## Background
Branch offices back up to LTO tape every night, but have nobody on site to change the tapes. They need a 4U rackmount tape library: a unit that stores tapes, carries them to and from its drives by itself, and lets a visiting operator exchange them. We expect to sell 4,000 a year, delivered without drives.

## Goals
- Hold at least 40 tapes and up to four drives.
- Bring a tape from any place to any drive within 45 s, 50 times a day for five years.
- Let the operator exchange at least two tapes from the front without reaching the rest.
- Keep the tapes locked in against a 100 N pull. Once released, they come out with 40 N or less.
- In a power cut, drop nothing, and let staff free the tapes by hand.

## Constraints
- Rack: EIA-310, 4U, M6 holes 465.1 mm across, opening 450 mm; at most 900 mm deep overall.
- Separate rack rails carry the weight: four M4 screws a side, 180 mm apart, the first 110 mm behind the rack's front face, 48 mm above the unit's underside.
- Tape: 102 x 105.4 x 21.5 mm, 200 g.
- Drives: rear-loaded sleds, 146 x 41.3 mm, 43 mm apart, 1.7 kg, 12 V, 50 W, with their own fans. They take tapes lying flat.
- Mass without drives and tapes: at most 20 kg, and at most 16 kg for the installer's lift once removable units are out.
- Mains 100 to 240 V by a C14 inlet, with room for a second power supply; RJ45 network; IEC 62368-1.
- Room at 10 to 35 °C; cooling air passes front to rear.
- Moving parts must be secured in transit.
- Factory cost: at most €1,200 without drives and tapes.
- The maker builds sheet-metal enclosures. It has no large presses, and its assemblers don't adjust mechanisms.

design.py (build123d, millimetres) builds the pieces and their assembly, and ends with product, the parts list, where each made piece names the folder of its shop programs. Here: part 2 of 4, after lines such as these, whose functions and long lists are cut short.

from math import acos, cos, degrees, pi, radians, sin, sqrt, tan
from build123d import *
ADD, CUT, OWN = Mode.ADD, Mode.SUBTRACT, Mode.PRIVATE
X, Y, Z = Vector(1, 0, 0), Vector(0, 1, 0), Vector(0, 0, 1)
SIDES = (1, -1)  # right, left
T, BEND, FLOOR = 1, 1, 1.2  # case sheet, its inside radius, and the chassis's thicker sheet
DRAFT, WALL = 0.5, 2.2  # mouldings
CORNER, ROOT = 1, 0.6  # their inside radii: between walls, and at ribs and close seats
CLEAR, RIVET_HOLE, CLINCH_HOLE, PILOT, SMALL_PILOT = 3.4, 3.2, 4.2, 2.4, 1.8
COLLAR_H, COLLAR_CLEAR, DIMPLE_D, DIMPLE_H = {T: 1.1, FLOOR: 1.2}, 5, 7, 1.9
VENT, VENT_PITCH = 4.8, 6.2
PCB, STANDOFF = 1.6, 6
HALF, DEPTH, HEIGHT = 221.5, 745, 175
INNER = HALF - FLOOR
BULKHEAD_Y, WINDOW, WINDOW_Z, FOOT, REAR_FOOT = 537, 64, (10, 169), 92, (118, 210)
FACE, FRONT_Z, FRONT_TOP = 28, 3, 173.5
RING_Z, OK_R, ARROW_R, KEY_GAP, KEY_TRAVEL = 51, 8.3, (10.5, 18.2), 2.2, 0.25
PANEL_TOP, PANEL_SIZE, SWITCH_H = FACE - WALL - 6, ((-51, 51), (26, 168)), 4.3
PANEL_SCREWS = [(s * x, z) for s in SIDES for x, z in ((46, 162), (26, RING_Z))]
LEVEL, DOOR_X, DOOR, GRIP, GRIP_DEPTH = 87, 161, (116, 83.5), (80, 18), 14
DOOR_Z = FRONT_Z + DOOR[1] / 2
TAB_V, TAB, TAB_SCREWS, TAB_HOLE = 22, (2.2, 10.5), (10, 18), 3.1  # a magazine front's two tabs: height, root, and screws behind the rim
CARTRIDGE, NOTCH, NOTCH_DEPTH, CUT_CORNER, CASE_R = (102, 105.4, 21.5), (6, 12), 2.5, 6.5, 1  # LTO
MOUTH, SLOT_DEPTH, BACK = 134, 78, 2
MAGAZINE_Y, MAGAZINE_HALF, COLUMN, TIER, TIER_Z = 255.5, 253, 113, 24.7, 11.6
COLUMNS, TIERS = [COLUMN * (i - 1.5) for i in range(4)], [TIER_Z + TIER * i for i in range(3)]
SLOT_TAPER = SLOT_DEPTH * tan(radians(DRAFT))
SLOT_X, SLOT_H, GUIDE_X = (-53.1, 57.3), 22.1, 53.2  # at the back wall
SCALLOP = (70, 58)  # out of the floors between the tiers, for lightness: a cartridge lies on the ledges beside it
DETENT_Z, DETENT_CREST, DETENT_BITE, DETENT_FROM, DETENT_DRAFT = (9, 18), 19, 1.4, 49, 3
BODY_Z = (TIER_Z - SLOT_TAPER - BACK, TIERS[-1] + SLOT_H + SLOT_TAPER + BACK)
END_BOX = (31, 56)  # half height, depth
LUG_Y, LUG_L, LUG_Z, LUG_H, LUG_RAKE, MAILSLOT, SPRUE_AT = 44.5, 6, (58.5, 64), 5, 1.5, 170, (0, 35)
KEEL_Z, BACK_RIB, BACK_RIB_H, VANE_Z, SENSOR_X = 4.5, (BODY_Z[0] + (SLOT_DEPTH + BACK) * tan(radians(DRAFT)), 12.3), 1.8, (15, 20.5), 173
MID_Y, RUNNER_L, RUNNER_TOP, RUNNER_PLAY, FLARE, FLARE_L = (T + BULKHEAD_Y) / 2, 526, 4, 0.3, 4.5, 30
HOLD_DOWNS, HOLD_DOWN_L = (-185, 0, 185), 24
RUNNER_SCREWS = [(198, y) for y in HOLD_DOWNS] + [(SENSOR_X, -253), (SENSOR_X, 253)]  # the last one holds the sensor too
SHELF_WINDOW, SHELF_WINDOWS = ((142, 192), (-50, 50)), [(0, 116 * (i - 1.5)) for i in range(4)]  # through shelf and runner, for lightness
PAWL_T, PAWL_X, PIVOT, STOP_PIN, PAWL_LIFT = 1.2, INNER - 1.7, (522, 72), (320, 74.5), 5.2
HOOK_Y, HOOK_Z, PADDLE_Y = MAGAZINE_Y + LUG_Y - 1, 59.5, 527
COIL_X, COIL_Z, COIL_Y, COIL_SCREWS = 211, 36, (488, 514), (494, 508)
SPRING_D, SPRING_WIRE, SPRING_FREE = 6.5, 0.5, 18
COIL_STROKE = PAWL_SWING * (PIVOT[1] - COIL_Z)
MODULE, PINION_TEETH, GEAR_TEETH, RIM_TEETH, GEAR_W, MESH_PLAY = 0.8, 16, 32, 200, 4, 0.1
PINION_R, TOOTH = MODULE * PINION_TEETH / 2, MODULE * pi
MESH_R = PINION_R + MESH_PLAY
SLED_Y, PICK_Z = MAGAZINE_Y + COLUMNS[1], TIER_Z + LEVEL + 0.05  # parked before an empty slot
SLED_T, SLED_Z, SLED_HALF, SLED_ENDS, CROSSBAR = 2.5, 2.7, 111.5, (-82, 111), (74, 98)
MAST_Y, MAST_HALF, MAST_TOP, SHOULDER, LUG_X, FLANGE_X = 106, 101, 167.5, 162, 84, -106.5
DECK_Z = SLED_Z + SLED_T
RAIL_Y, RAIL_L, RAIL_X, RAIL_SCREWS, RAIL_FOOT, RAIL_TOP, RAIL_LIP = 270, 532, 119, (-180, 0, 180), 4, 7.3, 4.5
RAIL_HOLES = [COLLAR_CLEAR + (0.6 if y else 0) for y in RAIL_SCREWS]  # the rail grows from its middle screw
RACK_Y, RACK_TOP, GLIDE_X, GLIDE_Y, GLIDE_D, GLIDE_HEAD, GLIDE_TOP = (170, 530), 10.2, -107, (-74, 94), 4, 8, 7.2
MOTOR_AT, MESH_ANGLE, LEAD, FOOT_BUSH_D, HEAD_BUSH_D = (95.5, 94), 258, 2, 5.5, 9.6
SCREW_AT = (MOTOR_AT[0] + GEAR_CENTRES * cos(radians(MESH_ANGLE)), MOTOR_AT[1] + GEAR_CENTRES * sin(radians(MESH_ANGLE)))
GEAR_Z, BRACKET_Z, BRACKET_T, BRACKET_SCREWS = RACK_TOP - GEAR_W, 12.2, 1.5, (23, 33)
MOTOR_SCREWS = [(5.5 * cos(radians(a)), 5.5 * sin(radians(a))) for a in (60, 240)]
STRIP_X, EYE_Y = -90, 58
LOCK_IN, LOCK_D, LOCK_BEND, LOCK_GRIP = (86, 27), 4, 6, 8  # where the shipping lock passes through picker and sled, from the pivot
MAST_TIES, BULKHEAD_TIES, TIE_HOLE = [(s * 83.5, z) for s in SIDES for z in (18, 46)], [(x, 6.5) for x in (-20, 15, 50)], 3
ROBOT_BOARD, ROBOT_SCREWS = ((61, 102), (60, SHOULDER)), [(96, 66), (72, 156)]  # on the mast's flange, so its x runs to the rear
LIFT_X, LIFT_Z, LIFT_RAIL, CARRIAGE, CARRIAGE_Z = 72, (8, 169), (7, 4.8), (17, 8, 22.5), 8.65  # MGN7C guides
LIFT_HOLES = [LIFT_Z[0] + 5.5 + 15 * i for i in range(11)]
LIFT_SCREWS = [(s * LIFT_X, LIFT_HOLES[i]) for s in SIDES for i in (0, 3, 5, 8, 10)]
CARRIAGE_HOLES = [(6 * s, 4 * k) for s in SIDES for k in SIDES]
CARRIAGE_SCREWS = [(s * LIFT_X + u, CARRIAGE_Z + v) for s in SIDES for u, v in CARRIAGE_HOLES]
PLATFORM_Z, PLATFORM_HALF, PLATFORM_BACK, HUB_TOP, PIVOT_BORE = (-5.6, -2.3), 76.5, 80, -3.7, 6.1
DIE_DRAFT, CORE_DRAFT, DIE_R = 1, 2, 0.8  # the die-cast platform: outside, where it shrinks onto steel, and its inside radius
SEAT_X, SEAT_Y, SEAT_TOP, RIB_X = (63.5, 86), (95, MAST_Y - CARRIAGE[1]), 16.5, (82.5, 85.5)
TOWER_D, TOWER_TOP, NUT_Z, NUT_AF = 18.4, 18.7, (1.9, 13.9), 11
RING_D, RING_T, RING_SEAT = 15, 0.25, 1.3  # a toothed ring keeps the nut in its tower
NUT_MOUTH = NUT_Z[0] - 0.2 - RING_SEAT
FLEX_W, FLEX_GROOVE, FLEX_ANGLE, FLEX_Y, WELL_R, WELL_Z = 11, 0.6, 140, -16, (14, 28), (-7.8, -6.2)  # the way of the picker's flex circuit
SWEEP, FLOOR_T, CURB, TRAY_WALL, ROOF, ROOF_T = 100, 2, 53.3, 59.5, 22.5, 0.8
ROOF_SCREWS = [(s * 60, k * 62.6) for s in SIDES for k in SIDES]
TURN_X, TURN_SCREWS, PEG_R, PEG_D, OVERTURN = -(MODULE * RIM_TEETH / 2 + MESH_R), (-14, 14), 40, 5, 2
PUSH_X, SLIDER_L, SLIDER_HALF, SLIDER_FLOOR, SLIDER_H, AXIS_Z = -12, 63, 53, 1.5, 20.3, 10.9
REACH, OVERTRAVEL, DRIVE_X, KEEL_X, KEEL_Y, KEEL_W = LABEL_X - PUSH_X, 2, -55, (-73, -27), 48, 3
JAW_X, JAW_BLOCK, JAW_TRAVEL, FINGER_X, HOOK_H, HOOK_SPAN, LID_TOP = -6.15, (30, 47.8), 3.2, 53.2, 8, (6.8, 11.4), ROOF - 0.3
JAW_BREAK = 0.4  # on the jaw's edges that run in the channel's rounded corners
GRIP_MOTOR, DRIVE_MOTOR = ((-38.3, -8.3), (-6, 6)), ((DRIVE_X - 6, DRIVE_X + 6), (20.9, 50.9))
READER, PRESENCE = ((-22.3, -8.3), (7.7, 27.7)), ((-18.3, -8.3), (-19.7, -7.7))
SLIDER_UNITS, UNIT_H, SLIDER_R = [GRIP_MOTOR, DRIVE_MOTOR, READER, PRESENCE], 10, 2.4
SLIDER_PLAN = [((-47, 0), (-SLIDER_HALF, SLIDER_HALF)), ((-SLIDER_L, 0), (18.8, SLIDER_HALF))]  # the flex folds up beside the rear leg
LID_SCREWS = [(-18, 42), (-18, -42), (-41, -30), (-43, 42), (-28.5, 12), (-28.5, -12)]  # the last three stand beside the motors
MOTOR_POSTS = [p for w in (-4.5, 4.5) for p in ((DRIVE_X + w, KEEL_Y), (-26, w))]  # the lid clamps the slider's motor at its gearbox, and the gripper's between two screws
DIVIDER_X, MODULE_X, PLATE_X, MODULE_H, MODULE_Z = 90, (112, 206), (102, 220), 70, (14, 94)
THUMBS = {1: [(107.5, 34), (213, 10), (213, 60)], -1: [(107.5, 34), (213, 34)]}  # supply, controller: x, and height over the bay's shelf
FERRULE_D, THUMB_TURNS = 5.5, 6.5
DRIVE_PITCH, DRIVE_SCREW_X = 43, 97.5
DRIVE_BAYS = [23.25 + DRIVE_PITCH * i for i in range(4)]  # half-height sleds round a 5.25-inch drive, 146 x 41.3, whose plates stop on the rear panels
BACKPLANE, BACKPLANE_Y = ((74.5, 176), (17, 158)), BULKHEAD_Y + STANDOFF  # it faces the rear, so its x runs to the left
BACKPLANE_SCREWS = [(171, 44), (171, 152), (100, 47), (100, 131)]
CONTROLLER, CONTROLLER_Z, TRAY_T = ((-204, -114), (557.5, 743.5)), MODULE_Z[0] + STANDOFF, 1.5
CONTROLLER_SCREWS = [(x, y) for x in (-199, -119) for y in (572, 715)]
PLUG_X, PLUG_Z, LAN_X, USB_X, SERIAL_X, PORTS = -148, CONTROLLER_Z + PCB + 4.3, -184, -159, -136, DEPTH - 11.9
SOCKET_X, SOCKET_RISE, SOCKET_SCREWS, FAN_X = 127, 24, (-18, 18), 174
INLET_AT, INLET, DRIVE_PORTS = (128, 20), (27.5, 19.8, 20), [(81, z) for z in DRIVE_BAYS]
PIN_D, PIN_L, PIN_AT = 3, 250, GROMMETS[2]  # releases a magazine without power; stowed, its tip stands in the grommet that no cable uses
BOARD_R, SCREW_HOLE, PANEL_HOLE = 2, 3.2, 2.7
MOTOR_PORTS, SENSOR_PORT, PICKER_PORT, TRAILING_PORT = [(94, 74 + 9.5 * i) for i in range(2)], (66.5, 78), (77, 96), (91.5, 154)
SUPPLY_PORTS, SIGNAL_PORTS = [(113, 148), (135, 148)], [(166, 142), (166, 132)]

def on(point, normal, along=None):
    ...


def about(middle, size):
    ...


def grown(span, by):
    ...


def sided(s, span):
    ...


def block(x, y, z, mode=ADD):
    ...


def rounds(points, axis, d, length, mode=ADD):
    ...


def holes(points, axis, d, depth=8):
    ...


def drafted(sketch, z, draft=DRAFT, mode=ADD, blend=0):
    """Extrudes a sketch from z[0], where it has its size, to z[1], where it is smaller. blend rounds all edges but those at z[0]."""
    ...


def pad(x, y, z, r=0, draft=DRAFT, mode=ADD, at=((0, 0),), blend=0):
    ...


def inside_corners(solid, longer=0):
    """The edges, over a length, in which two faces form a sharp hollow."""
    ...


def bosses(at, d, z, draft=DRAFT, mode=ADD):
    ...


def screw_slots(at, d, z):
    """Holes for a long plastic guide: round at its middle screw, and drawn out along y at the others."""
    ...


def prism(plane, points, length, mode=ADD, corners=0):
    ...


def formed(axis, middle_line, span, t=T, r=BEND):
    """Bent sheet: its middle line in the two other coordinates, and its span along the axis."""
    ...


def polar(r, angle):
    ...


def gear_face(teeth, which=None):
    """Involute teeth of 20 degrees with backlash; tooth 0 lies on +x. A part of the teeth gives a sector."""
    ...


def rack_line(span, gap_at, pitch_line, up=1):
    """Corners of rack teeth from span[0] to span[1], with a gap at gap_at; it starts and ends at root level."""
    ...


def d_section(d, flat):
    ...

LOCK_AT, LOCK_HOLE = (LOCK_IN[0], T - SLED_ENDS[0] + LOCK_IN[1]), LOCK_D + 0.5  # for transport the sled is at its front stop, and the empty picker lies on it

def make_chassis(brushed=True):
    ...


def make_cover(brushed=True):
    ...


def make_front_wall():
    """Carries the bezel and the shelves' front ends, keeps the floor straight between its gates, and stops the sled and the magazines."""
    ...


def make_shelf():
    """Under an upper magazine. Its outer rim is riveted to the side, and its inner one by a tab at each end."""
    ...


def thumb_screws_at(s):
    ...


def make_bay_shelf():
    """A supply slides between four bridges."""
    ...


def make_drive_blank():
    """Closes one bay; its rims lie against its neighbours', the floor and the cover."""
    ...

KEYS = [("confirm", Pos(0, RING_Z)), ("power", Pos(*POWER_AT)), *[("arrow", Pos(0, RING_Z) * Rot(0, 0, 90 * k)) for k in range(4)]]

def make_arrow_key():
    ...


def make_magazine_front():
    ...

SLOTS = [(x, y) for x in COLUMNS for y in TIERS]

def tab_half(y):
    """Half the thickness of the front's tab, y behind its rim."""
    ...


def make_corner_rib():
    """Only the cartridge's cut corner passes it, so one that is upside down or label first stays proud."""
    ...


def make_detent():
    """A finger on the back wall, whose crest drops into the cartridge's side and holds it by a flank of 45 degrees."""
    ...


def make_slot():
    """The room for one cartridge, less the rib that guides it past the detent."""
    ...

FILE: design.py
def make_magazine():
    back, side = SLOT_DEPTH + BACK, CARTRIDGE[1] / 2
    ends = (COLUMNS[0] + SLOT_X[0] - SLOT_TAPER - WALL, COLUMNS[-1] + SLOT_X[1] + SLOT_TAPER + WALL)
    half, depth = END_BOX
    lean, middle, keel = depth * tan(radians(1)), DOOR_X - MOUTH, min(-ends[0], ends[1])
    nose = [(MAGAZINE_HALF - 16, KEEL_Z), (MAGAZINE_HALF - 1, DOOR_Z - half + 1), (MAGAZINE_HALF - 1, DOOR_Z + half - 1), (MAGAZINE_HALF - 16, BODY_Z[1])]
    rib = [(keel - 3, BACK_RIB[0]), (keel - 3, BACK_RIB[0] + 1), (keel - 15, BACK_RIB[1])]
    tabs = [(0, DOOR_Z + k * TAB_V) for k in SIDES]
    with BuildPart() as magazine:
        pad(ends, BODY_Z, (0, back))
        prism(Plane.YZ.offset(-MAGAZINE_HALF), [(DOOR_Z - half, 0), (DOOR_Z + half, 0), (DOOR_Z + half - lean, depth), (DOOR_Z - half + lean, depth)], 2 * MAGAZINE_HALF)
        with BuildSketch(mode=OWN) as plate:  # the keel below; its ramps lead the magazine in
            Polygon(*nose, *[(-x, y) for x, y in nose[::-1]], align=None)
        drafted(plate.sketch, (0, WALL))
        fillet(inside_corners(magazine, 3), CORNER)
        for wall, end in zip(ends, (WALL - MAGAZINE_HALF, MAGAZINE_HALF - WALL)):
            pad((wall, end), about(DOOR_Z, 2 * (half - WALL) - 0.6), (0, depth - WALL), mode=CUT, blend=CORNER)
        for s in SIDES:  # either end takes the front
            pad(sided(s, (MAGAZINE_Y - TAB_SCREWS[1], MAGAZINE_HALF - 1)), about(0, 1.6), (depth - WALL, middle + 2), at=tabs)
            for y in TAB_SCREWS:
                bosses([(s * (MAGAZINE_Y - y), v) for _, v in tabs], 6.4, (depth - WALL, middle + tab_half(y)))
        fillet(inside_corners(magazine, 1.3), ROOT)
        for s in SIDES:
            for _, v in tabs:
                bosses([(s * (MAGAZINE_Y - y), v) for y in TAB_SCREWS], PILOT + 0.1, (middle, depth - WALL), mode=CUT)
                block(about(s * MAGAZINE_HALF, 7), about(v, TAB[1] - 0.2), about(middle, TAB[0] - 0.2), CUT)
        with BuildSketch(*[on((s * MAGAZINE_HALF, sum(VANE_Z) / 2, SENSOR_X - MOUTH), s * X, Y) for s in SIDES]):
            Rectangle(VANE_Z[1] - VANE_Z[0], 1.8)
        extrude(amount=8, taper=1)  # the vane that shades the sensor
        prism(Plane.XY.offset(back), rib + [(-x, y) for x, y in rib[::-1]], BACK_RIB_H)  # runs under the runner's hooks
        fillet(inside_corners(magazine, keel), ROOT)
        slot, finger, corner = make_slot(), make_detent(), make_corner_rib()
        with Locations(*SLOTS):
            add(slot, mode=CUT)
            add([finger, corner])
        pad((DETENT_FROM, side + 0.5), DETENT_Z, (SLOT_DEPTH, back), draft=0, mode=CUT, at=SLOTS)
        with BuildSketch(Plane.XZ.offset(-sum(TIERS) / 3 - SLOT_H / 2)) as scallops:
            with Locations(*[(x, 0) for x in COLUMNS]):
                Trapezoid(*SCALLOP, 85, align=(Align.CENTER, Align.MIN))
            fillet(scallops.vertices().group_by(Axis.Y)[-1], 12)
        extrude(amount=TIER, both=True, mode=CUT)
        with BuildSketch(mode=OWN) as lugs:  # raked a little less than the pawl's arc, so that the hook lifts off without moving the magazine
            with Locations(*[(s * (LUG_Y + LUG_L / 2 + d), sum(LUG_Z) / 2) for s in SIDES for d in (0, MAILSLOT)]):
                Trapezoid(LUG_L, LUG_Z[1] - LUG_Z[0], 90 - LUG_RAKE, rotation=180)
        drafted(lugs.sketch, (back, back + LUG_H))
        bosses([SPRUE_AT], 4.8, (back, back + LUG_H), 2)
    return magazine.part


HOLD_X, HOLD_Z = MOUTH + SLOT_DEPTH + BACK + 0.4, BACK_RIB[1] + 0.4  # the hooks' lips
HOOK_WINDOW = [(HOLD_X - 4, FLOOR), (HOLD_X + BACK_RIB_H + 0.2, FLOOR), (HOLD_X + BACK_RIB_H, HOLD_Z), (HOLD_X, HOLD_Z)]


def hold_downs(section):
    """A section at each of the runner's hooks, narrowing upward."""
    half = HOLD_DOWN_L / 2
    with BuildPart(mode=OWN) as hook:
        prism(Plane.XZ.offset(-half), section, HOLD_DOWN_L)
        prism(Plane.YZ.offset(HOLD_X - 10), [(-half, FLOOR), (half, FLOOR), (half - 0.8, 15), (0.8 - half, 15)], 20, Mode.INTERSECT)
    return [Pos(0, y) * hook.part for y in HOLD_DOWNS]


def make_runner():
    """The keel runs between a fence and a rib, which flare at both ends; the magazine lies on two ribs, under three hooks."""
    end, edge, top = RUNNER_L / 2, INNER - 2, HOLD_Z + 1.8
    fence, rib, outer = MOUTH - RUNNER_PLAY - 2, MOUTH + WALL + RUNNER_PLAY, 207
    under = lambda x: BODY_Z[0] + (x - MOUTH) * tan(radians(DRAFT))
    line = lambda x, flare: [(x + flare, -end), (x, FLARE_L - end), (x, end - FLARE_L), (x + flare, end)]
    with BuildPart() as runner:
        prism(Plane.XY.offset(FLOOR), [*line(fence, -FLARE), (outer + 5, end), (outer + 5, -end)], RUNNER_TOP - FLOOR)
        pad((outer, edge), about(0, HOLD_DOWN_L + 12), (FLOOR, RUNNER_TOP), 0, 0, at=[(0, y) for y in HOLD_DOWNS])
        pad(*SHELF_WINDOW, (FLOOR, RUNNER_TOP), 5, 0, CUT, SHELF_WINDOWS)
        for x, flare, height in ((fence, -FLARE, 10.2), (rib, FLARE, under(rib)), (outer, 0, under(outer))):
            with BuildSketch(mode=OWN) as wall:
                Polygon(*line(x + 2, flare), *line(x, flare)[::-1], align=None)
                if x == rib:
                    fillet(wall.vertices().sort_by(Axis.Y)[2:-2], FLARE_L)
            drafted(wall.sketch, (RUNNER_TOP, height))
        fillet(inside_corners(runner, FLARE_L / 2), ROOT)
        chamfer(runner.edges().sort_by_distance((rib, 0, under(rib)))[0], ROOT)  # clears the keel's root
        for s in SIDES:
            prism(Plane.YZ.offset(MOUTH + 1), [(s * end, RUNNER_TOP + 1), (s * end, 10), (s * (end - FLARE_L), 10)], 80, CUT)  # ramps up onto the ribs
        add(hold_downs([(edge, FLOOR), (edge, RUNNER_TOP), (edge - 0.15, top), (HOLD_X, top), *HOOK_WINDOW[:0:-1]]))
        add(hold_downs(HOOK_WINDOW), mode=CUT)
        fillet(inside_corners(runner, HOLD_DOWN_L / 2), ROOT)
        screw_slots(RUNNER_SCREWS, COLLAR_CLEAR, (FLOOR, RUNNER_TOP))
    return runner.part


def pawl(s):
    """The hook has a ramp in front, and is raked like the lugs; behind the slot, which ends its swing both ways, it stands well clear of them."""
    x, py, low, top = s * (PAWL_X - PAWL_T / 2), PIVOT[0], LUG_Z[1] + 1, 79
    rake = (low - HOOK_Z) * tan(radians(LUG_RAKE))
    outline = [(HOOK_Y - 24, top), (HOOK_Y - 24, low + 3), (HOOK_Y - 5, HOOK_Z), (HOOK_Y + rake, HOOK_Z), (HOOK_Y, low), (STOP_PIN[0] + 8, low), (STOP_PIN[0] + 18, low + 3),
               (py - 6, low + 3), (py - 6, COIL_Z - 6), (PADDLE_Y - 3, COIL_Z - 6), (PADDLE_Y - 3, COIL_Z + 9), (py + 7, COIL_Z + 14), (py + 7, top)]
    with BuildPart() as lever:
        prism(Plane.YZ.offset(x - PAWL_T / 2), outline, PAWL_T, corners=0.6)
        formed("z", [(x, py - 2), (x, PADDLE_Y + PAWL_T / 2), (s * (COIL_X - 5.5), PADDLE_Y + PAWL_T / 2)], about(COIL_Z, 12), PAWL_T, PAWL_T)
        with BuildSketch(Plane.YZ.offset(x)):
            with Locations(PIVOT):
                Circle(2.08)
            with Locations((STOP_PIN[0], STOP_PIN[1] - PAWL_LIFT / 2)):
                SlotOverall(PAWL_LIFT + 4, 4.4, rotation=90)
        extrude(amount=PAWL_T, both=True, mode=CUT)
        holes([(s * COIL_X, PADDLE_Y, COIL_Z)], Y, 4.6)
    return lever.part


def make_right_pawl():
    return pawl(1)


def make_left_pawl():
    return pawl(-1)


def make_pawl_spring():
    with BuildPart() as spring:
        with BuildSketch():
            Circle(SPRING_D / 2)
            Circle(SPRING_D / 2 - SPRING_WIRE, mode=CUT)
        extrude(amount=PADDLE_Y - COIL_Y[1])
    return spring.part


# Robot
def rail_section():
    """The sled's right edge has room sideways: the rack alone guides it."""
    lip, slot, back = SLED_HALF - RAIL_LIP, SLED_HALF + 1.3, SLED_HALF + 3.5
    return [(lip, FLOOR), (RAIL_X + 5, FLOOR), (RAIL_X + 5, RAIL_FOOT), (back, RAIL_FOOT), (back, RAIL_TOP), (lip, RAIL_TOP),
            (lip, DECK_Z + 0.3), (slot, DECK_Z + 0.3), (slot, SLED_Z), (lip, SLED_Z)]


def make_sled_rail():
    with BuildPart() as rail:
        prism(Plane.XZ.offset(-RAIL_L / 2), rail_section(), RAIL_L)
        for y, d in zip(RAIL_SCREWS, RAIL_HOLES):
            holes([(RAIL_X, y, 2)], Z, d)
    return rail.part


RACK_SCREWS = [(-RAIL_X, RAIL_Y + y) for y in RAIL_SCREWS]


def make_floor_rack():
    """The sled's glides run in a groove beside the teeth, which sets the mesh; the groove's walls hold the sled down."""
    teeth = [(x, y) for y, x in rack_line(RACK_Y, SLED_Y + MOTOR_AT[1], -MOTOR_AT[0] - MESH_R)]
    run, groove, roof, face, back = about(RAIL_Y, RAIL_L), about(GLIDE_X, GLIDE_D + 0.3), GLIDE_TOP + 0.8, teeth[0][0], -116
    with BuildPart() as rack:
        prism(Plane.XY.offset(GEAR_Z), [*teeth, (groove[1], RACK_Y[1]), (groove[1], RACK_Y[0])], GEAR_W)
        block((back, face), run, (roof, RACK_TOP))
        for x in ((groove[0] - 2, groove[0]), (groove[1], face - 0.1)):
            block(x, run, (DECK_Z + 0.3, roof))
        pad((back, back + 2.4), run, (roof, FLOOR))
        bosses(RACK_SCREWS, 11.6, (RACK_TOP, FLOOR))
        bosses(RACK_SCREWS, 8, (RACK_TOP, RAIL_FOOT), 1, CUT)
        screw_slots(RACK_SCREWS, COLLAR_CLEAR, (FLOOR, RAIL_FOOT))
    return rack.part


def make_glide():
    """Its head slides on the floor, and its stem, pressed through the sled, in the rack."""
    with BuildPart() as glide:
        bosses([(0, 0)], GLIDE_HEAD, (FLOOR, SLED_Z), 0)
        bosses([(0, 0)], GLIDE_D + 0.06, (SLED_Z, GLIDE_TOP), 0)
        chamfer(glide.edges().sort_by(Axis.Z)[-1], 0.3)
        Hole(0.8)
    return glide.part


STRIP_MARKS = [MAGAZINE_Y + y + EYE_Y for y in COLUMNS]


def make_position_strip():
    """Black film on the bright floor, with a window at each column."""
    with BuildPart() as strip:
        with BuildSketch():
            with Locations((0, MAGAZINE_Y + EYE_Y)):
                RectangleRounded(14, 3 * COLUMN + 24, 3)
            with Locations(*[(0, y) for y in STRIP_MARKS]):
                Rectangle(6, 4, mode=CUT)
        extrude(amount=0.25)
    return strip.part


EYE_SCREW = (STRIP_X, EYE_Y + 8)

def make_sled():
    """Base and mast in one sheet. The mast is open to the top between its legs; the right one has a lug for the lead screw, the left a flange for the board."""
    y, base, top, flange = MAST_Y + SLED_T / 2, SLED_Z + SLED_T / 2, MAST_TOP + SLED_T / 2, FLANGE_X + SLED_T / 2
    (front, back), slit = CROSSBAR, MAST_HALF + SLED_T
    arm = [(slit, back), (slit, SLED_ENDS[1]), (SLED_HALF, SLED_ENDS[1]), (SLED_HALF, SLED_ENDS[0]), (96, SLED_ENDS[0]), (96, 14), (56, 40), (56, front)]
    with BuildPart() as sled:
        prism(Plane.XY.offset(SLED_Z), arm + [(-u, v) for u, v in arm[::-1]], SLED_T, corners=0.9)
        for s in SIDES:
            formed("x", [(back - 8, base), (y, base), (y, SHOULDER)], sided(s, (WINDOW, MAST_HALF)), SLED_T, SLED_T)
            block(sided(s, (WINDOW, LUG_X - SLED_T)), about(y, SLED_T), (SHOULDER, LIFT_Z[1]))
        formed("x", [(y, SHOULDER - 5), (y, top), (SCREW_AT[1] - 8, top)], (LUG_X, MAST_HALF), SLED_T, SLED_T)
        formed("z", [(5 - MAST_HALF, y), (flange, y), (flange, ROBOT_BOARD[0][0])], ROBOT_BOARD[1], SLED_T, SLED_T)
        holes([(*SCREW_AT, base)], Z, FOOT_BUSH_D)
        holes([(*SCREW_AT, top)], Z, HEAD_BUSH_D)
        holes([(GLIDE_X, v, base) for v in GLIDE_Y], Z, GLIDE_D)
        holes([(*LOCK_IN, base)], Z, LOCK_HOLE)
        holes([(STRIP_X, EYE_Y, base)], Z, 5)
        holes([(*EYE_SCREW, base)], Z, 2)
        holes([(x, y, z) for x, z in LIFT_SCREWS], Y, 2)
        holes([(x, y, z) for x, z in MAST_TIES], Y, TIE_HOLE)
        holes([(s * MOTOR_AT[0], y, z) for s in SIDES for z in BRACKET_SCREWS], Y, 3.1)  # close, for the pinions' mesh
        holes([(flange, v, z) for v, z in ROBOT_SCREWS], X, CLINCH_HOLE)
    return sled.part


def bent_rod(d, grip_at):
    """Its tip is at the origin, and its grip is bent down at the other end."""
    with BuildPart() as rod:
        with BuildLine(Plane.YZ):
            FilletPolyline((0, 0), (grip_at, 0), (grip_at, -LOCK_BEND - LOCK_GRIP), radius=LOCK_BEND)
        with BuildSketch(Plane.XZ):
            Circle(d / 2)
        sweep()
        chamfer(rod.faces().filter_by(GeomType.PLANE).edges(), 0.5)
    return rod.part


def make_shipping_lock():
    """In transport it stands in cover, picker, sled and floor."""
    return bent_rod(LOCK_D, HEIGHT + LOCK_BEND)


def make_release_pin():
    """Pushed through the rear, it moves a solenoid's plunger by hand."""
    return bent_rod(PIN_D, PIN_L - PIN_D / 2)


def make_motor_bracket():
    y, z = MAST_Y - MOTOR_AT[1] - BRACKET_T / 2, BRACKET_Z + BRACKET_T / 2
    with BuildPart() as bracket:
        formed("x", [(-7.5, z), (y, z), (y, BRACKET_SCREWS[1] + 6)], about(0, 17), BRACKET_T, BRACKET_T)
        holes([(0, 0, z)], Z, 5.2)
        holes([(*p, z) for p in MOTOR_SCREWS], Z, 2.2)
        holes([(0, y, z) for z in BRACKET_SCREWS], Y, CLINCH_HOLE)
    return bracket.part


def gear(teeth, bore, flat, tight):
    with BuildPart() as wheel:
        extrude(gear_face(teeth), GEAR_W, dir=Z)
        extrude(d_section(bore - tight, flat - tight), GEAR_W, mode=CUT)
    return wheel.part


def make_pinion():
    """Its flat drives. It slips onto the shaft and is set with retaining compound, so that no press loads the gearbox."""
    return gear(PINION_TEETH, 3, 2.5, -0.04)


def make_lift_gear():
    return gear(GEAR_TEETH, 5, 4.5, 0.08)


def gear_room(mode):
    """Under the nut's tower and its rib, where the lift gear lies when the platform is down."""
    low, y = PLATFORM_Z[0], SEAT_Y[0] - 1
    prism(Plane.YZ.offset(RIB_X[0] - 2), [(y - 20, low), (y, low), (y - 5, NUT_MOUTH), (y - 20, NUT_MOUTH)], 7, mode)


def seat_face(z):
    """The front of the wall that a carriage is screwed to."""
    return SEAT_Y[0] + (z - PLATFORM_Z[0]) * tan(radians(DIE_DRAFT))


def make_platform():
    """A stiff die casting, whose toothed rim faces the front. Two walls sit on the carriages, and the nut floats in the tower. The flex comes down the left rib and runs to a well round the pivot."""
    low, top = PLATFORM_Z
    root = MODULE * (RIM_TEETH / 2 - 1.25)
    side = [(root - 1, 12), (PLATFORM_HALF, 45), (PLATFORM_HALF, SEAT_Y[0] + 1), (SEAT_X[0] + 1, SEAT_Y[0] + 1), (56, PLATFORM_BACK)]
    with BuildPart() as platform:
        with BuildSketch(mode=OWN) as plate:
            Polygon((0, -1), *side, *[(-u, v) for u, v in side[::-1]], align=None)
            add(gear_face(RIM_TEETH, range(RIM_TEETH // 2 - 6, RIM_TEETH + 7)))
        drafted(plate.sketch, PLATFORM_Z, DIE_DRAFT)
        for s, start in zip(SIDES, (SCREW_AT[1], PICKER_PORT[0] - FLEX_W / 2)):
            pad(sided(s, SEAT_X), (SEAT_Y[0], SEAT_Y[1] + 1), (low, SEAT_TOP), draft=DIE_DRAFT)
            block(sided(s, grown(SEAT_X, 1)), (SEAT_Y[1], MAST_Y), (low, SEAT_TOP), CUT)
            pad(about(s * LIFT_X, 2.8), (PLATFORM_BACK, SEAT_Y[0] + 2), (top, SEAT_TOP), draft=CORE_DRAFT)
            pad(sided(s, RIB_X), (start, SEAT_Y[0] + 2), (low, SEAT_TOP), draft=CORE_DRAFT)
        with BuildSketch(mode=OWN) as trough:
            Circle(WELL_R[1] + 2)
            Circle(WELL_R[0] - 2, mode=CUT)
        drafted(trough.sketch, (low, WELL_Z[0]), CORE_DRAFT)
        fillet(inside_corners(platform, 10), DIE_R)
        fillet([e for e in platform.edges().group_by(Axis.Z)[-1].filter_by(Axis.Y) if e.length > 10], ROOT)  # the ribs' crests, for the flex
        with BuildSketch(Plane.XY.offset(top)):  # the tray turns on this ring
            Circle(70)
            Circle(67, mode=CUT)
        extrude(amount=-FLOOR_T - top)
        gear_room(CUT)
        holes([(x, SEAT_Y[0] + 1.5, z) for x, z in CARRIAGE_SCREWS], Y, 2.5, 4)
        bosses([SCREW_AT], TOWER_D, (NUT_MOUTH, TOWER_TOP), DIE_DRAFT)
        bosses([SCREW_AT], TOWER_D - 4, (TOWER_TOP, NUT_Z[1] + WALL), CORE_DRAFT, CUT)
        bosses([SCREW_AT], RING_D - 0.08, (NUT_MOUTH, NUT_MOUTH + RING_SEAT), 0, CUT)
        with BuildSketch(mode=OWN) as pocket:
            with Locations(SCREW_AT):
                RegularPolygon(NUT_AF / 2 + 0.6, 6, major_radius=False)
        drafted(pocket.sketch, (NUT_MOUTH, NUT_Z[1]), CORE_DRAFT, CUT)
        holes([(*SCREW_AT, NUT_Z[1])], Z, 9)
        with BuildSketch(mode=OWN) as well:
            Circle(WELL_R[1])
            Circle(WELL_R[0], mode=CUT)
        drafted(well.sketch, (top, WELL_Z[1]), CORE_DRAFT, CUT, DIE_R)
        with BuildSketch(Plane.XY.offset(top - FLEX_GROOVE)):
            with PolarLocations(WELL_R[1] + 38, 1, FLEX_ANGLE):
                Rectangle(80, FLEX_W + 1)
        extrude(amount=1, mode=CUT)
        bosses([(0, 0)], 17, (top, HUB_TOP), CORE_DRAFT, CUT)
        holes([(0, 0, low)], Z, PIVOT_BORE)
        with BuildSketch(mode=OWN) as slot:
            SlotArc(CenterArc((0, 0), PEG_R, 180 - OVERTURN + 0.45, 180 + 2 * OVERTURN - 0.9, mode=OWN), PEG_D + 0.8)
        drafted(slot.sketch, (top, low), CORE_DRAFT, CUT)
    return platform.part


def make_picker_tray():
    rack_at, ears, lane = PUSH_X + DRIVE_X, [(TURN_X, y) for y in TURN_SCREWS], about(FLEX_Y, FLEX_W)
    with BuildPart() as tray:
        bosses([(0, 0)], 2 * SWEEP, (-FLOOR_T, -1.2), 0)
        bosses([(0, 0)], 2 * SWEEP, (-1.2, 0), 76)  # the cartridge rides up this rim
        block(about(0, 2 * SWEEP), about(0, 133), (-FLOOR_T, 0), Mode.INTERSECT)
        for s in SIDES:
            pad((-70, 70), sided(s, (TRAY_WALL, TRAY_WALL + WALL)), (0, ROOF))
        bosses(ROOF_SCREWS, 5.6, (0, ROOF))
        bosses(ears, 5.2, (0, 6))
        pad((-78.5, -76.5), lane, (0, 16))
        fillet(inside_corners(tray), CORNER)
        for s, start in zip(SIDES, (62, -76)):
            prism(Plane.XY.offset(-1), [(u, s * (CURB + v)) for u, v in ((start, 0), (76, 0), (82, 1), (82, 2), (start, 2))], 4)
        prism(Plane.XZ.offset(-CURB - 3.4), [*rack_line((-76, 64), rack_at, AXIS_Z - PINION_R), (64, 0), (-76, 0)], 3.4)  # the slider's play under the top is the mesh's play
        fillet(inside_corners(tray, 100), ROOT)
        bosses(ROOF_SCREWS, SMALL_PILOT, (ROOF, ROOF - 8), 0, CUT)
        bosses(ROOF_SCREWS, 2.8, (-FLOOR_T, ROOF - 10), mode=CUT)
        bosses(ears, SMALL_PILOT, (6, -FLOOR_T), 0, CUT)
        holes([(TURN_X, 0, 0)], Z, 15)
        bosses([(0, 0)], 16, (-FLOOR_T, -3.5), 1)
        bosses([(0, 0)], 12.5, (0, -1.2), 0, CUT)
        holes([(0, 0, 0)], Z, 6.05)
        holes([(*LOCK_IN, 0)], Z, LOCK_HOLE)
        block((-16, -13), lane, (-FLOOR_T, 0), CUT)  # the flex rises out of the well, lies under the slider, and is stuck to the post behind it
        block((-75, -13), lane, (-FLEX_GROOVE, 0), CUT)
        bosses([(-PEG_R, 0)], PEG_D, (-FLOOR_T, -5), 0)
        bosses([(-PEG_R, 0)], 2, (-5, -FLOOR_T), 0, CUT)
    return tray.part


PIVOT_PIN = [(6, -0.2), (6, -1.2), (3, -1.2), (3, -5.9), (2, -5.9), (2, -6.65), (3, -6.65), (3, -7.5), (2.7, -7.8)]  # groove for DIN 6799 4


def make_pivot_pin():
    with BuildPart() as pin:
        with BuildSketch(Plane.XZ):
            Polygon((0, PIVOT_PIN[0][1]), *PIVOT_PIN, (0, PIVOT_PIN[-1][1]), align=None)
        revolve(axis=Axis.Z)
    return pin.part


def make_picker_top():
    """Holds the slider down. The slot guides it close beside its pinion, and stops it at both ends, a little past a cartridge's label."""
    half, stroke = [(-93, 42), (-78, 66.5), (78, 66.5), (93, 42)], REACH + OVERTRAVEL
    with BuildPart() as top:
        with BuildSketch() as plan:
            Polygon(*[(u, -v) for u, v in half], *half[::-1], align=None)
            fillet(plan.vertices(), 4)
            with Locations((PUSH_X + sum(KEEL_X) / 2 + stroke / 2, KEEL_Y)):
                RectangleRounded(stroke + KEEL_X[1] - KEEL_X[0], KEEL_W + 0.3, 0.4, mode=CUT)
            with Locations(LOCK_IN):
                Circle(LOCK_HOLE / 2, mode=CUT)
            with Locations(*[(8, s * 25) for s in SIDES]):
                RectangleRounded(138, 26, 5, mode=CUT)
            with Locations(*ROOF_SCREWS):
                Circle(1.25, mode=CUT)
        extrude(amount=ROOF_T)
    return top.part


def make_slider():
    """x = 0 is the face that pushes the cartridge; the jaws run in the channel behind it."""
    y, top = about(0, 2 * SLIDER_HALF), SLIDER_H
    seat, channel = AXIS_Z - UNIT_H / 2, (JAW_X - 0.15, JAW_X + GEAR_W + 0.15)
    with BuildPart() as slider:
        for u, v in SLIDER_PLAN:
            pad(u, v, (top, 0), 1)
        fillet(slider.edges() - slider.edges().group_by(Axis.Z)[-1], SLIDER_R)
        for u, v in SLIDER_PLAN:
            pad((u[0] + 1.7, channel[0] - 1.7), grown(v, -1.8), (top, SLIDER_FLOOR), mode=CUT)
        pad(grown(channel, 0.15), grown(y, -1.85), (top, SLIDER_FLOOR), mode=CUT)
        for u, v in SLIDER_UNITS:
            pad((max(u[0] - 1.7, 1 - SLIDER_L), u[1] + (1 if u[1] > -10 else 1.7)), (v[0] - 1.7, min(v[1] + 1.7, y[1] - 1)), (SLIDER_FLOOR, 13))
        for u, v in SLIDER_UNITS:
            pad(grown(u, 0.3), grown(v, 0.3), (top, SLIDER_FLOOR), mode=CUT)
            pad(grown(u, 0.5), about(sum(v) / 2, 1.4), (SLIDER_FLOOR, seat))
            pad(about(sum(u) / 2, 1.4), grown(v, 0.5), (SLIDER_FLOOR, seat))
        bosses(LID_SCREWS, 5, (SLIDER_FLOOR, top - 2))
        fillet(inside_corners(slider, 2), ROOT)
        for s in SIDES:
            pad(grown(channel, 0.15), sided(s, (48, 56)), (top, 5.7), mode=CUT)
        for u, v in (READER, PRESENCE):
            pad((u[1] - 1, 1), grown(v, -2), (top, seat + 1), mode=CUT)
        pad((channel[0] - 3, channel[0] + 1), about(0, 4.6), (top, AXIS_Z - 2.2), mode=CUT)
        pad(about(DRIVE_X, 4.6), (48, 56), (top, AXIS_Z - 2.2), mode=CUT)
        pad(about(SLIDER_PLAN[0][0][0], 6), about(FLEX_Y, 3), (top, 5), draft=3, mode=CUT)  # the flex comes in here
        bosses(LID_SCREWS, SMALL_PILOT, (top - 2, top - 9), 0, CUT)
        bosses(LID_SCREWS, 2.4, (0, top - 11), mode=CUT)
    return slider.part


def make_slider_lid():
    top, posts = LID_TOP, [(sum(u) / 2, sum(v) / 2) for u, v in SLIDER_UNITS]
    (back, front), w = KEEL_X, KEEL_W / 2
    flank = [(back, w - 0.5), (back + 3, w), (front - 3, w), (front, w - 0.5)]  # eased at both ends
    with BuildPart() as lid:
        for u, v in [*SLIDER_PLAN, (KEEL_X, about(KEEL_Y, 8))]:
            pad(u, v, (SLIDER_H, top), 1, 0)
        bosses(LID_SCREWS, 7.6, (SLIDER_H, SLIDER_H - 2), 1)
        bosses(LID_SCREWS, 4.8, (top, SLIDER_H - 0.5), 0, CUT)
        holes([(*p, SLIDER_H) for p in LID_SCREWS], Z, 2.5)
        bosses(posts, 2.6, (SLIDER_H, AXIS_Z + UNIT_H / 2 + 0.1), 1)
        bosses(MOTOR_POSTS, 2.6, (SLIDER_H, AXIS_Z + UNIT_H / 2), 1)
        prism(Plane.XY.offset(top), [(u, KEEL_Y - v) for u, v in flank] + [(u, KEEL_Y + v) for u, v in flank[::-1]], 1.2)
    return lid.part


def make_jaw():
    """x across the slider from the pinion's axis, y up, z toward the cartridge."""
    h, neck, side, face = SLIDER_H - AXIS_Z - 0.1, 4.9, FINGER_X, -JAW_X
    plate = [*rack_line((-9, 9), 0, -MESH_R), (JAW_BLOCK[0], -MESH_R - MODULE * 1.25), (JAW_BLOCK[0], h), (JAW_BLOCK[1], h), (JAW_BLOCK[1], neck), (side + 2.5, neck),
             (side + 2.5, -neck), (JAW_BLOCK[1], -neck), (JAW_BLOCK[1], -h), (-9, -h)]
    tip, (near, far) = CARTRIDGE[1] / 2 - NOTCH_DEPTH, HOOK_SPAN
    with BuildPart() as jaw:
        prism(Plane.XY, plate, GEAR_W)
        chamfer([e for e in jaw.edges().filter_by(Plane.XY) if abs(e.center().Y) > neck and e.length > 4], JAW_BREAK)
        pad((side, side + 2.5), about(0, 2 * neck), (GEAR_W, face + far))
        prism(Plane.XZ.offset(-HOOK_H / 2), [(side + 1, face + near), (tip, face + near), (tip, face + near + 2.4), (side + 1, face + far)], HOOK_H)
    return jaw.part


# Circuit boards, bare, component side up
def board(size, screws, *pegs, hole=SCREW_HOLE):
    """pegs: a connector's two locating holes, as (x, y, apart, diameter)."""
    with BuildPart() as laminate:
        with BuildSketch():
            with Locations((sum(size[0]) / 2, sum(size[1]) / 2)):
                RectangleRounded(size[0][1] - size[0][0], size[1][1] - size[1][0], BOARD_R)
            with Locations(*screws):
                Circle(hole / 2, mode=CUT)
            for x, y, apart, d in pegs:
                with Locations(*[(u, y) for u in about(x, apart)]):
                    Circle(d / 2, mode=CUT)
        extrude(amount=PCB)
    return laminate.part


def make_panel_board():
    return board(PANEL_SIZE, PANEL_SCREWS, hole=PANEL_HOLE)


def make_robot_board():
    return board(ROBOT_BOARD, ROBOT_SCREWS)


def make_controller_board():
    return board(CONTROLLER, CONTROLLER_SCREWS, (PLUG_X, CONTROLLER[1][0] + 2.76, 33.02, 2.85), (SERIAL_X, PORTS + 4.95, 10.16, 3.25),
                 (LAN_X, PORTS + 2, 11.42, 3.25), (LAN_X, PORTS - 1.05, 15.5, 1.63))


def make_backplane():
    return board(BACKPLANE, BACKPLANE_SCREWS, (-PLUG_X, PLUG_Z + 0.97, 34.76, 2.85), *[(x, y + 3.01, 16.04, 3) for x, y in SUPPLY_PORTS])


# Bought parts
def turned(*steps):
    """Steps of (diameter, from z, to z)."""
    with BuildPart() as part:
        for d, a, b in steps:
            bosses([(0, 0)], d, (a, b), 0)
    return part.part


def bored(d, *steps):
    with BuildPart() as part:
        add(turned(*steps))
        Hole(d / 2)
    return part.part


def screw(d, length, head_d, head_h, recess=2):
    with BuildPart() as part:
        add(turned((d, -length, 0), (head_d, 0, head_h)))
        fillet(part.edges().sort_by(Axis.Z)[-1], head_h * 0.7)
        with BuildSketch(Plane.XY.offset(head_h)):
            RegularPolygon(recess / 2, 6, major_radius=False)
        extrude(amount=-0.6 * head_h, mode=CUT)
    return part.part


def make_flanged_screw():
    with BuildPart() as part:
        add(screw(3, 4, 5.2, 1.65))
        bosses([(0, 0)], 6.9, (0, 0.6), 0)
    return part.part


def make_ear_screw():
    with BuildPart() as part:
        bosses([(0, 0)], 6.72, (0, -1.86), 45)
        bosses([(0, 0)], 3, (0, -6), 0)
        with BuildSketch():
            RegularPolygon(1, 6, major_radius=False)
        extrude(amount=-1.1, mode=CUT)
    return part.part


def make_rivet(grip):
    with BuildPart() as rivet:
        with BuildSketch(Plane.XZ):
            with BuildLine():
                RadiusArc((0, 1.8), (2.6, 0), 2.8)
                Polyline((2.6, 0), (1.5, 0), (1.5, -grip), (2.6, -grip))
                RadiusArc((2.6, -grip), (0, -grip - 1.8), 2.8)
                Line((0, -grip - 1.8), (0, 1.8))
            make_face()
        revolve(axis=Axis.Z)
    return rivet.part


def make_box(x, y, z, *bores):
    with BuildPart() as box:
        block(x, y, z)
        for point, axis, d, depth in bores:
            rounds([point], axis, d, depth, CUT)
    return box.part


def make_shaft(length):
    with BuildPart() as shaft:
        bosses([(0, 0)], 3, (-4, 1), 0)
        extrude(d_section(3, 2.5), length)
    return shaft.part


def make_drive_motor():
    with BuildPart() as motor:
        add(turned((16, -42, 0), (5, 0, 1)))
        bosses([(0, 0)], 3.04, (1, -4), 0, CUT)
        bosses([(u, -v) for u, v in MOTOR_SCREWS], 2, (0, -4), 0, CUT)
    return motor.part

def make_turn_motor():
    with BuildPart() as motor:
        add(turned((20, -20, 0)))
        with BuildSketch(Plane.XY.offset(-7)):
            SlotCenterToCenter(2 * TURN_SCREWS[1], 6, rotation=90)
            with Locations(*[(0, y) for y in TURN_SCREWS]):
                Circle(1.25, mode=CUT)
        extrude(amount=1)
        bosses([(0, 0)], 3.04, (0, -4), 0, CUT)
    return motor.part


THREAD_TOP, CLIP_Z = MAST_TOP - 4, MAST_TOP - 1.85

def make_lead_screw():
    """Both steps of its foot have a lead-in, for the bush and for the gear."""
    seat, tip = DECK_Z + 0.75, SLED_Z - 0.5
    with BuildPart() as spindle:
        extrude(Pos(0, 0, seat) * d_section(5, 4.5), RACK_TOP - seat)
        chamfer(spindle.edges().group_by(Axis.Z)[0].filter_by(GeomType.CIRCLE), 0.2)
        add(turned((3.96, tip, seat), (8, RACK_TOP, THREAD_TOP), (7.9, THREAD_TOP, CLIP_Z), (6, CLIP_Z, CLIP_Z + 0.75), (7.9, CLIP_Z + 0.75, MAST_TOP + 4)))
        chamfer(spindle.edges().sort_by(Axis.Z)[0], 0.6)
    return spindle.part


def lift_rail(span, play=0, mode=ADD):
    """y = 0 is the rail's back."""
    w, h = LIFT_RAIL[0] / 2 + play, LIFT_RAIL[1] + play
    flank = [(w, 0), (w, -2.6), (w - 0.6, -3.2), (w, -3.8), (w, -h)]
    prism(Plane.XY.offset(span[0]), flank + [(-u, v) for u, v in flank[::-1]], span[1] - span[0], mode)


def make_lift_rail():
    with BuildPart() as rail:
        lift_rail(LIFT_Z)
        holes([(0, -2, z) for z in LIFT_HOLES], Y, 2.4)
        rounds([(0, -2.5, z) for z in LIFT_HOLES], -Y, 4.2, 3, CUT)
    return rail.part


def make_lift_carriage():
    w, h, length = CARRIAGE
    with BuildPart() as carriage:
        block(about(0, w), (-h, -1.5), about(0, length))
        lift_rail(about(0, length), 0.02, CUT)
        rounds([(u, -h, v) for u, v in CARRIAGE_HOLES], Y, 2, 2.5, CUT)
    return carriage.part


def make_clip(groove, outside):
    with BuildPart() as clip:
        add(bored(groove, (outside, 0, 0.7)))
        block((0, outside), about(0, 0.85 * groove), (0, 1), CUT)
    return clip.part


def make_photo_sensor(height, hole):
    """Its screw is at the origin, its eye 8 ahead."""
    with BuildPart() as sensor:
        block(about(0, 9), (-11, 4), (0, 2))
        block(about(0, 9), (-11, -4), (0, height))
        holes([(0, 0, 0)], Z, hole)
    return sensor.part


def make_fork_sensor():
    """The same, with a slot for the magazine's vane."""
    with BuildPart() as sensor:
        add(make_photo_sensor(2, CLEAR))
        block(about(0, 13), (-11, -4), (0, VANE_Z[1] + 1 - RUNNER_TOP))
        block(about(0, 5), (-11, -4), (VANE_Z[0] - 3 - RUNNER_TOP, VANE_Z[1]), CUT)
    return sensor.part


def make_cartridge():
    """x = 0 is the label; notches for the jaws, and for the detent."""
    length, w, h = CARTRIDGE
    with BuildPart() as case:
        with BuildSketch() as plan:
            Rectangle(length, w, align=(Align.MIN, Align.CENTER))
            corners = plan.vertices().group_by(Axis.X)[-1].sort_by(Axis.Y)
            chamfer(corners[0], CUT_CORNER)
            chamfer(corners[1], 2)
        extrude(amount=h)
        fillet(case.edges().filter_by(Plane.XY), CASE_R)
        with BuildSketch():
            with Locations(*[(sum(NOTCH) / 2, s * w / 2) for s in SIDES]):
                Rectangle(NOTCH[1] - NOTCH[0], 2 * NOTCH_DEPTH)
            with Locations(*[(length - DETENT_CREST - 1.2, s * w / 2) for s in SIDES]):
                Rectangle(5.6, 4)
        extrude(amount=h, mode=CUT)
    return case.part


SOCKET_Y = BULKHEAD_Y + T


def make_supply():
    """z = 0 is its underside."""
    mid, front = MODULE_H / 2, SOCKET_Y + 22
    with BuildPart() as supply:
        block(MODULE_X, (front, DEPTH), (0, MODULE_H))
        block(PLATE_X, (DEPTH, DEPTH + TRAY_T), (-4, MODULE_H + 4))
        block(about(FAN_X, 60.4), (front + T, DEPTH), about(mid, 60.4), CUT)
        for y in (front, DEPTH):
            with Locations(Plane.XZ.offset(-y) * Pos(FAN_X, mid)), GridLocations(30, VENT_PITCH, 2, 9):
                Box(28.5, VENT, 4 * T, mode=CUT)
        block(about(SOCKET_X, 10), (front - 12, front), about(SOCKET_RISE, 20))
        block(about(INLET_AT[0], INLET[0]), (DEPTH + TRAY_T - INLET[2], DEPTH + TRAY_T), about(INLET_AT[1], INLET[1]), CUT)
        block(about(INLET_AT[0], 6), (DEPTH, DEPTH + 26), (38, 68))
        block(about(INLET_AT[0], 6), (DEPTH + TRAY_T, DEPTH + 21), (42, 64), CUT)
        holes([(x, DEPTH, z) for x, z in THUMBS[1]], Y, FERRULE_D)
        release = [COIL_Z + up - z for up, z in zip((0, LEVEL), MODULE_Z)]  # the magazine's release pin passes in either bay
        block(about(COIL_X, 4), about(DEPTH, 4), grown(release, 2), CUT)
    return supply.part


def make_mains_inlet():
    """IEC 60320 C14; y = 0 is its face."""
    width, height, depth = INLET
    with BuildPart() as inlet:
        block(about(0, width), (-depth, 0), about(0, height))
        with BuildSketch(Plane.XZ) as recess:
            Rectangle(24.25, 16.3)
            chamfer(recess.vertices().group_by(Axis.Y)[-1], 4)
        extrude(amount=17, mode=CUT)
        for x, z, length in ((-7, -2, 12), (7, -2, 12), (0, 2, 15)):
            block(about(x, 2), (-17, length - 17), about(z, 4))
    return inlet.part


def make_fan():
    with BuildPart() as fan:
        with BuildSketch():
            Rectangle(60.4, 60.4)
            Circle(29, mode=CUT)
            Circle(12)
            with PolarLocations(20, 4, 45):
                Rectangle(20, 2)
        extrude(amount=25)
    return fan.part


def make_supply_socket():
    with BuildPart() as socket:
        block(about(0, 12), about(0, 44), (0, 3))
        block(about(0, 16), about(0, 26), (0, 20))
        block(about(0, 10.3), about(0, 20.3), (9, 20), CUT)
        pad(about(0, 14.3), about(0, 24.3), (20, 18), 0, 45, CUT)
        holes([(0, z, 0) for z in SOCKET_SCREWS], Z, CLEAR)
    return socket.part


def make_controller_socket():
    """DIN 41612 B/3, 11.5 high on its base; y = 0 is the backplane's face."""
    with BuildPart() as socket:
        block(about(0, 39.8), (0, 2.9), about(0, 8.1))
        block(about(0, 29), (0, 11.5), about(0, 5.9))
    return socket.part


def make_drive_socket():
    """Its funnel leads in the half that floats on a drive's sled; y = 0 is the backplane's face."""
    with BuildPart() as socket:
        pad(about(0, 10), about(0, 7.4), (0, 10), 0, 0)
        pad(about(0, 14), about(0, 11.4), (10, 14), 0, 0)
        pad(about(0, 13), about(0, 10.4), (14, 11.5), 0, 45, CUT)
        bosses([(u, v) for u in about(0, 3) for v in about(0, 3)], 2.6, (11.5, 3), 0, CUT)
    return Rot(-90, 0, 0) * socket.part


def make_controller_plug():
    """DIN 41612 B/3, right-angled; z = 0 is the board's top, y = 0 its edge."""
    with BuildPart() as plug:
        block(about(0, 33), (-7, 8.5), (0, 8.6))
        block(about(0, 38.1), (0, 5.5), (0, 6))
        block(about(0, 29.4), (-7, 0), about(4.3, 6.3), CUT)
        add(Pos(0, -7, 4.3) * Rot(-90, 0, 0) * pad(about(0, 31.4), about(0, 8.3), (0, 1), 0, 45, OWN), mode=CUT)
    return plug.part


def make_lan_jack():
    """RJ45: 11.9 x 6.8, latch slots 6.3 and 4.06; y = 0 is its face."""
    with BuildPart() as jack:
        block(about(0, 16), (-21.3, 0), (0, 13.5))
        for width, front, z in ((11.9, 0, (5, 11.8)), (6.3, 0, (3.4, 5)), (4.06, 0, (1.4, 5)), (6.3, -2.4, (1.4, 5))):
            block(about(0, width), (-11.2, front), z, CUT)
    return jack.part


def make_tapping_screw(d, length, head_d, head_h):
    with BuildPart() as part:
        add(screw(d, length - 0.8 * d, head_d, head_h))
        bosses([(0, 0)], d, (0.8 * d - length, -length), 26.5)
    return part.part


def make_thumb_screw():
    """z = 0 is the rear panel; the thread's end catches behind the lip of the retainer."""
    with BuildPart() as part:
        add(turned((3, -2.6, 1), (2.2, 1, 7), (9, 7, 14)))
        block(about(0, 1.2), about(0, 10), (12.5, 14), CUT)
    return part.part


def make_screw_retainer():
    with BuildPart() as part:
        add(bored(2.3, (FERRULE_D, 0, TRAY_T), (7, TRAY_T, 7)))
        bosses([(0, 0)], 3.2, (0, 1 + THUMB_TURNS * 0.5), 0, CUT)
    return part.part


def make_nut(d, af, h):
    with BuildPart() as nut:
        with BuildSketch():
            RegularPolygon(af / 2, 6, major_radius=False)
            Circle(d / 2, mode=CUT)
        extrude(amount=h)
    return nut.part


def make_shoulder_screw():
    with BuildPart() as part:
        add(screw(3, 6, 7, 1.2))
        bosses([(0, 0)], 4, (0, PAWL_X - PAWL_T - 0.1 - INNER), 0)
    return part.part


if __name__ == "__main__":
    def at(point, axis=Z, along=None):
        return on(point, axis, along).location

    def hand(s, y, z=0):
        """A right-hand piece as it is, or turned half round for the left."""
        return Pos(0, y, z) * Rot(0, 0, 90 - 90 * s)

    FRONT, PARK = Plane.XZ.location, Pos(0, SLED_Y, 0)
    PICKER = Pos(0, SLED_Y, PICK_Z)
    SLIDER = PICKER * Pos(PUSH_X, 0, 0)
    KEY_AT = [FRONT * Pos(0, 0, FACE - WALL) * place for _, place in KEYS]
    MOTORS = [PARK * Pos(s * MOTOR_AT[0], MOTOR_AT[1], 0) for s in SIDES]  # lift, sled
    SHAFT_L = BRACKET_Z + BRACKET_T - GEAR_Z
    # Each motor's face, with z along its shaft and x on a tooth of its pinion; and the shaft's length
    DRIVES = {
        "lift": (MOTORS[0] * at((0, 0, GEAR_Z + SHAFT_L), -Z, polar(1, MESH_ANGLE)), SHAFT_L),
        "sled": (MOTORS[1] * at((0, 0, GEAR_Z + SHAFT_L), -Z, -X), SHAFT_L),
        "turn": (PICKER * at((TURN_X, 0, 0), -Z, polar(1, 180 / PINION_TEETH)), 6.3),
        "slider": (SLIDER * at((DRIVE_X, DRIVE_MOTOR[1][1], AXIS_Z), Y, -Z), 6.4),
        "grip": (SLIDER * at((GRIP_MOTOR[0][1], 0, AXIS_Z), X, -Z), JAW_X + GEAR_W - GRIP_MOTOR[0][1]),
    }
    SPINDLE = PARK * Pos(*SCREW_AT) * Rot(0, 0, MESH_ANGLE + 180 / GEAR_TEETH)
    STORED = [(-1, 0, 0, k) for k in range(3)] + [(1, 0, 0, 1), (1, LEVEL, 2, 1), (-1, LEVEL, 1, 2)]  # side, level, column, tier
    SUPPLY = Pos(0, 0, MODULE_Z[0])
    BLANK_SCREWS = [(s * DRIVE_SCREW_X, z) for z in DRIVE_BAYS for s in SIDES] + thumb_screws_at(1)[3:]
    MODULE_SCREWS = [(body, x, z) for body, s in (("supply", 1), ("controller", -1)) for x, z in thumb_screws_at(s)[:3]]
    ROBOT_BOARD_AT = PARK * at((FLANGE_X + STANDOFF, 0, 0), X, Y)

    m3x4, m3x6, flanged_screw = screw(3, 4, 5.7, 1.65), screw(3, 6, 5.7, 1.65), make_flanged_screw()
    tapping, small_tapping = make_tapping_screw(2.9, 9.5, 5.5, 2.4), make_tapping_screw(2.2, 6.5, 4.2, 1.8)
    pawl_washer, clinch_nut, standoff = bored(4.3, (12, 0, 1.6)), bored(3, (4.2, -0.9, 0), (6.3, 0, 1.5)), bored(3, (4.2, 0, STANDOFF))
    rivet, long_rivet, shoulder_screw = make_rivet(2 * T), make_rivet(T + FLOOR), make_shoulder_screw()
    thumb_screw, screw_retainer = make_thumb_screw(), make_screw_retainer()
    ear_screw, motor_screw, roof_screw = make_ear_screw(), screw(2, 4, 4, 1.6, 1.4), make_tapping_screw(2.2, 6.5, 5, 0.9)
    lift_rail_screw, carriage_screw = screw(2, 5, 3.8, 2, 1.5), screw(2, 5, 4, 1.6, 1.4)
    shelf, supply_shelf, drive_blank, runner = make_shelf(), make_bay_shelf(), make_drive_blank(), make_runner()
    magazine, magazine_front, cartridge, arrow_key = make_magazine(), make_magazine_front(), make_cartridge(), make_arrow_key()
    right_pawl, left_pawl, pawl_spring = make_right_pawl(), make_left_pawl(), make_pawl_spring()
    pinion, jaw, bracket, glide, drive_motor = make_pinion(), make_jaw(), make_motor_bracket(), make_glide(), make_drive_motor()
    rail, carriage = make_lift_rail(), make_lift_carriage()
    solenoid = make_box(about(0, 2 * (INNER - COIL_X)), COIL_Y, about(0, 16), ((0, COIL_Y[1], 0), -Y, 4.1, 12.5 + COIL_STROKE),  # the pawl's slot ends the stroke
                        *[((s * (INNER - COIL_X), y, 0), -s * X, 3, 4) for s in SIDES for y in COIL_SCREWS])
    plunger = turned((4, COIL_Y[1] - 12, PADDLE_Y + PAWL_T), (7, PADDLE_Y + PAWL_T, PADDLE_Y + PAWL_T + 2))
    picker_motor = make_box(about(0, UNIT_H), about(0, 12), (-30, 0), ((0, 0, 0), -Z, 3.04, 4))
    switch = make_box(about(0, 6), about(0, 6), (0, 3.4), ((0, 0, 3.4), -Z, 3.6, 1.5 + KEY_TRAVEL))
    button, grommet = turned((3.5, 1.9, SWITCH_H)), bored(7, (13, -1.2, 0), (10, 0, T), (13, T, T + 1.2))
    magazine_sensor, supply_socket, drive_socket = make_fork_sensor(), make_supply_socket(), make_drive_socket()
    unit = lambda plan: make_box(*plan, about(AXIS_Z, UNIT_H))
    shaft = {name: place * make_shaft(length) for name, (place, length) in DRIVES.items()}

    assembly = Compound(children=[
        make_chassis(),  # Chassis-1
        make_cover(),  # Cover-1
        make_front_wall(),  # Front wall-1
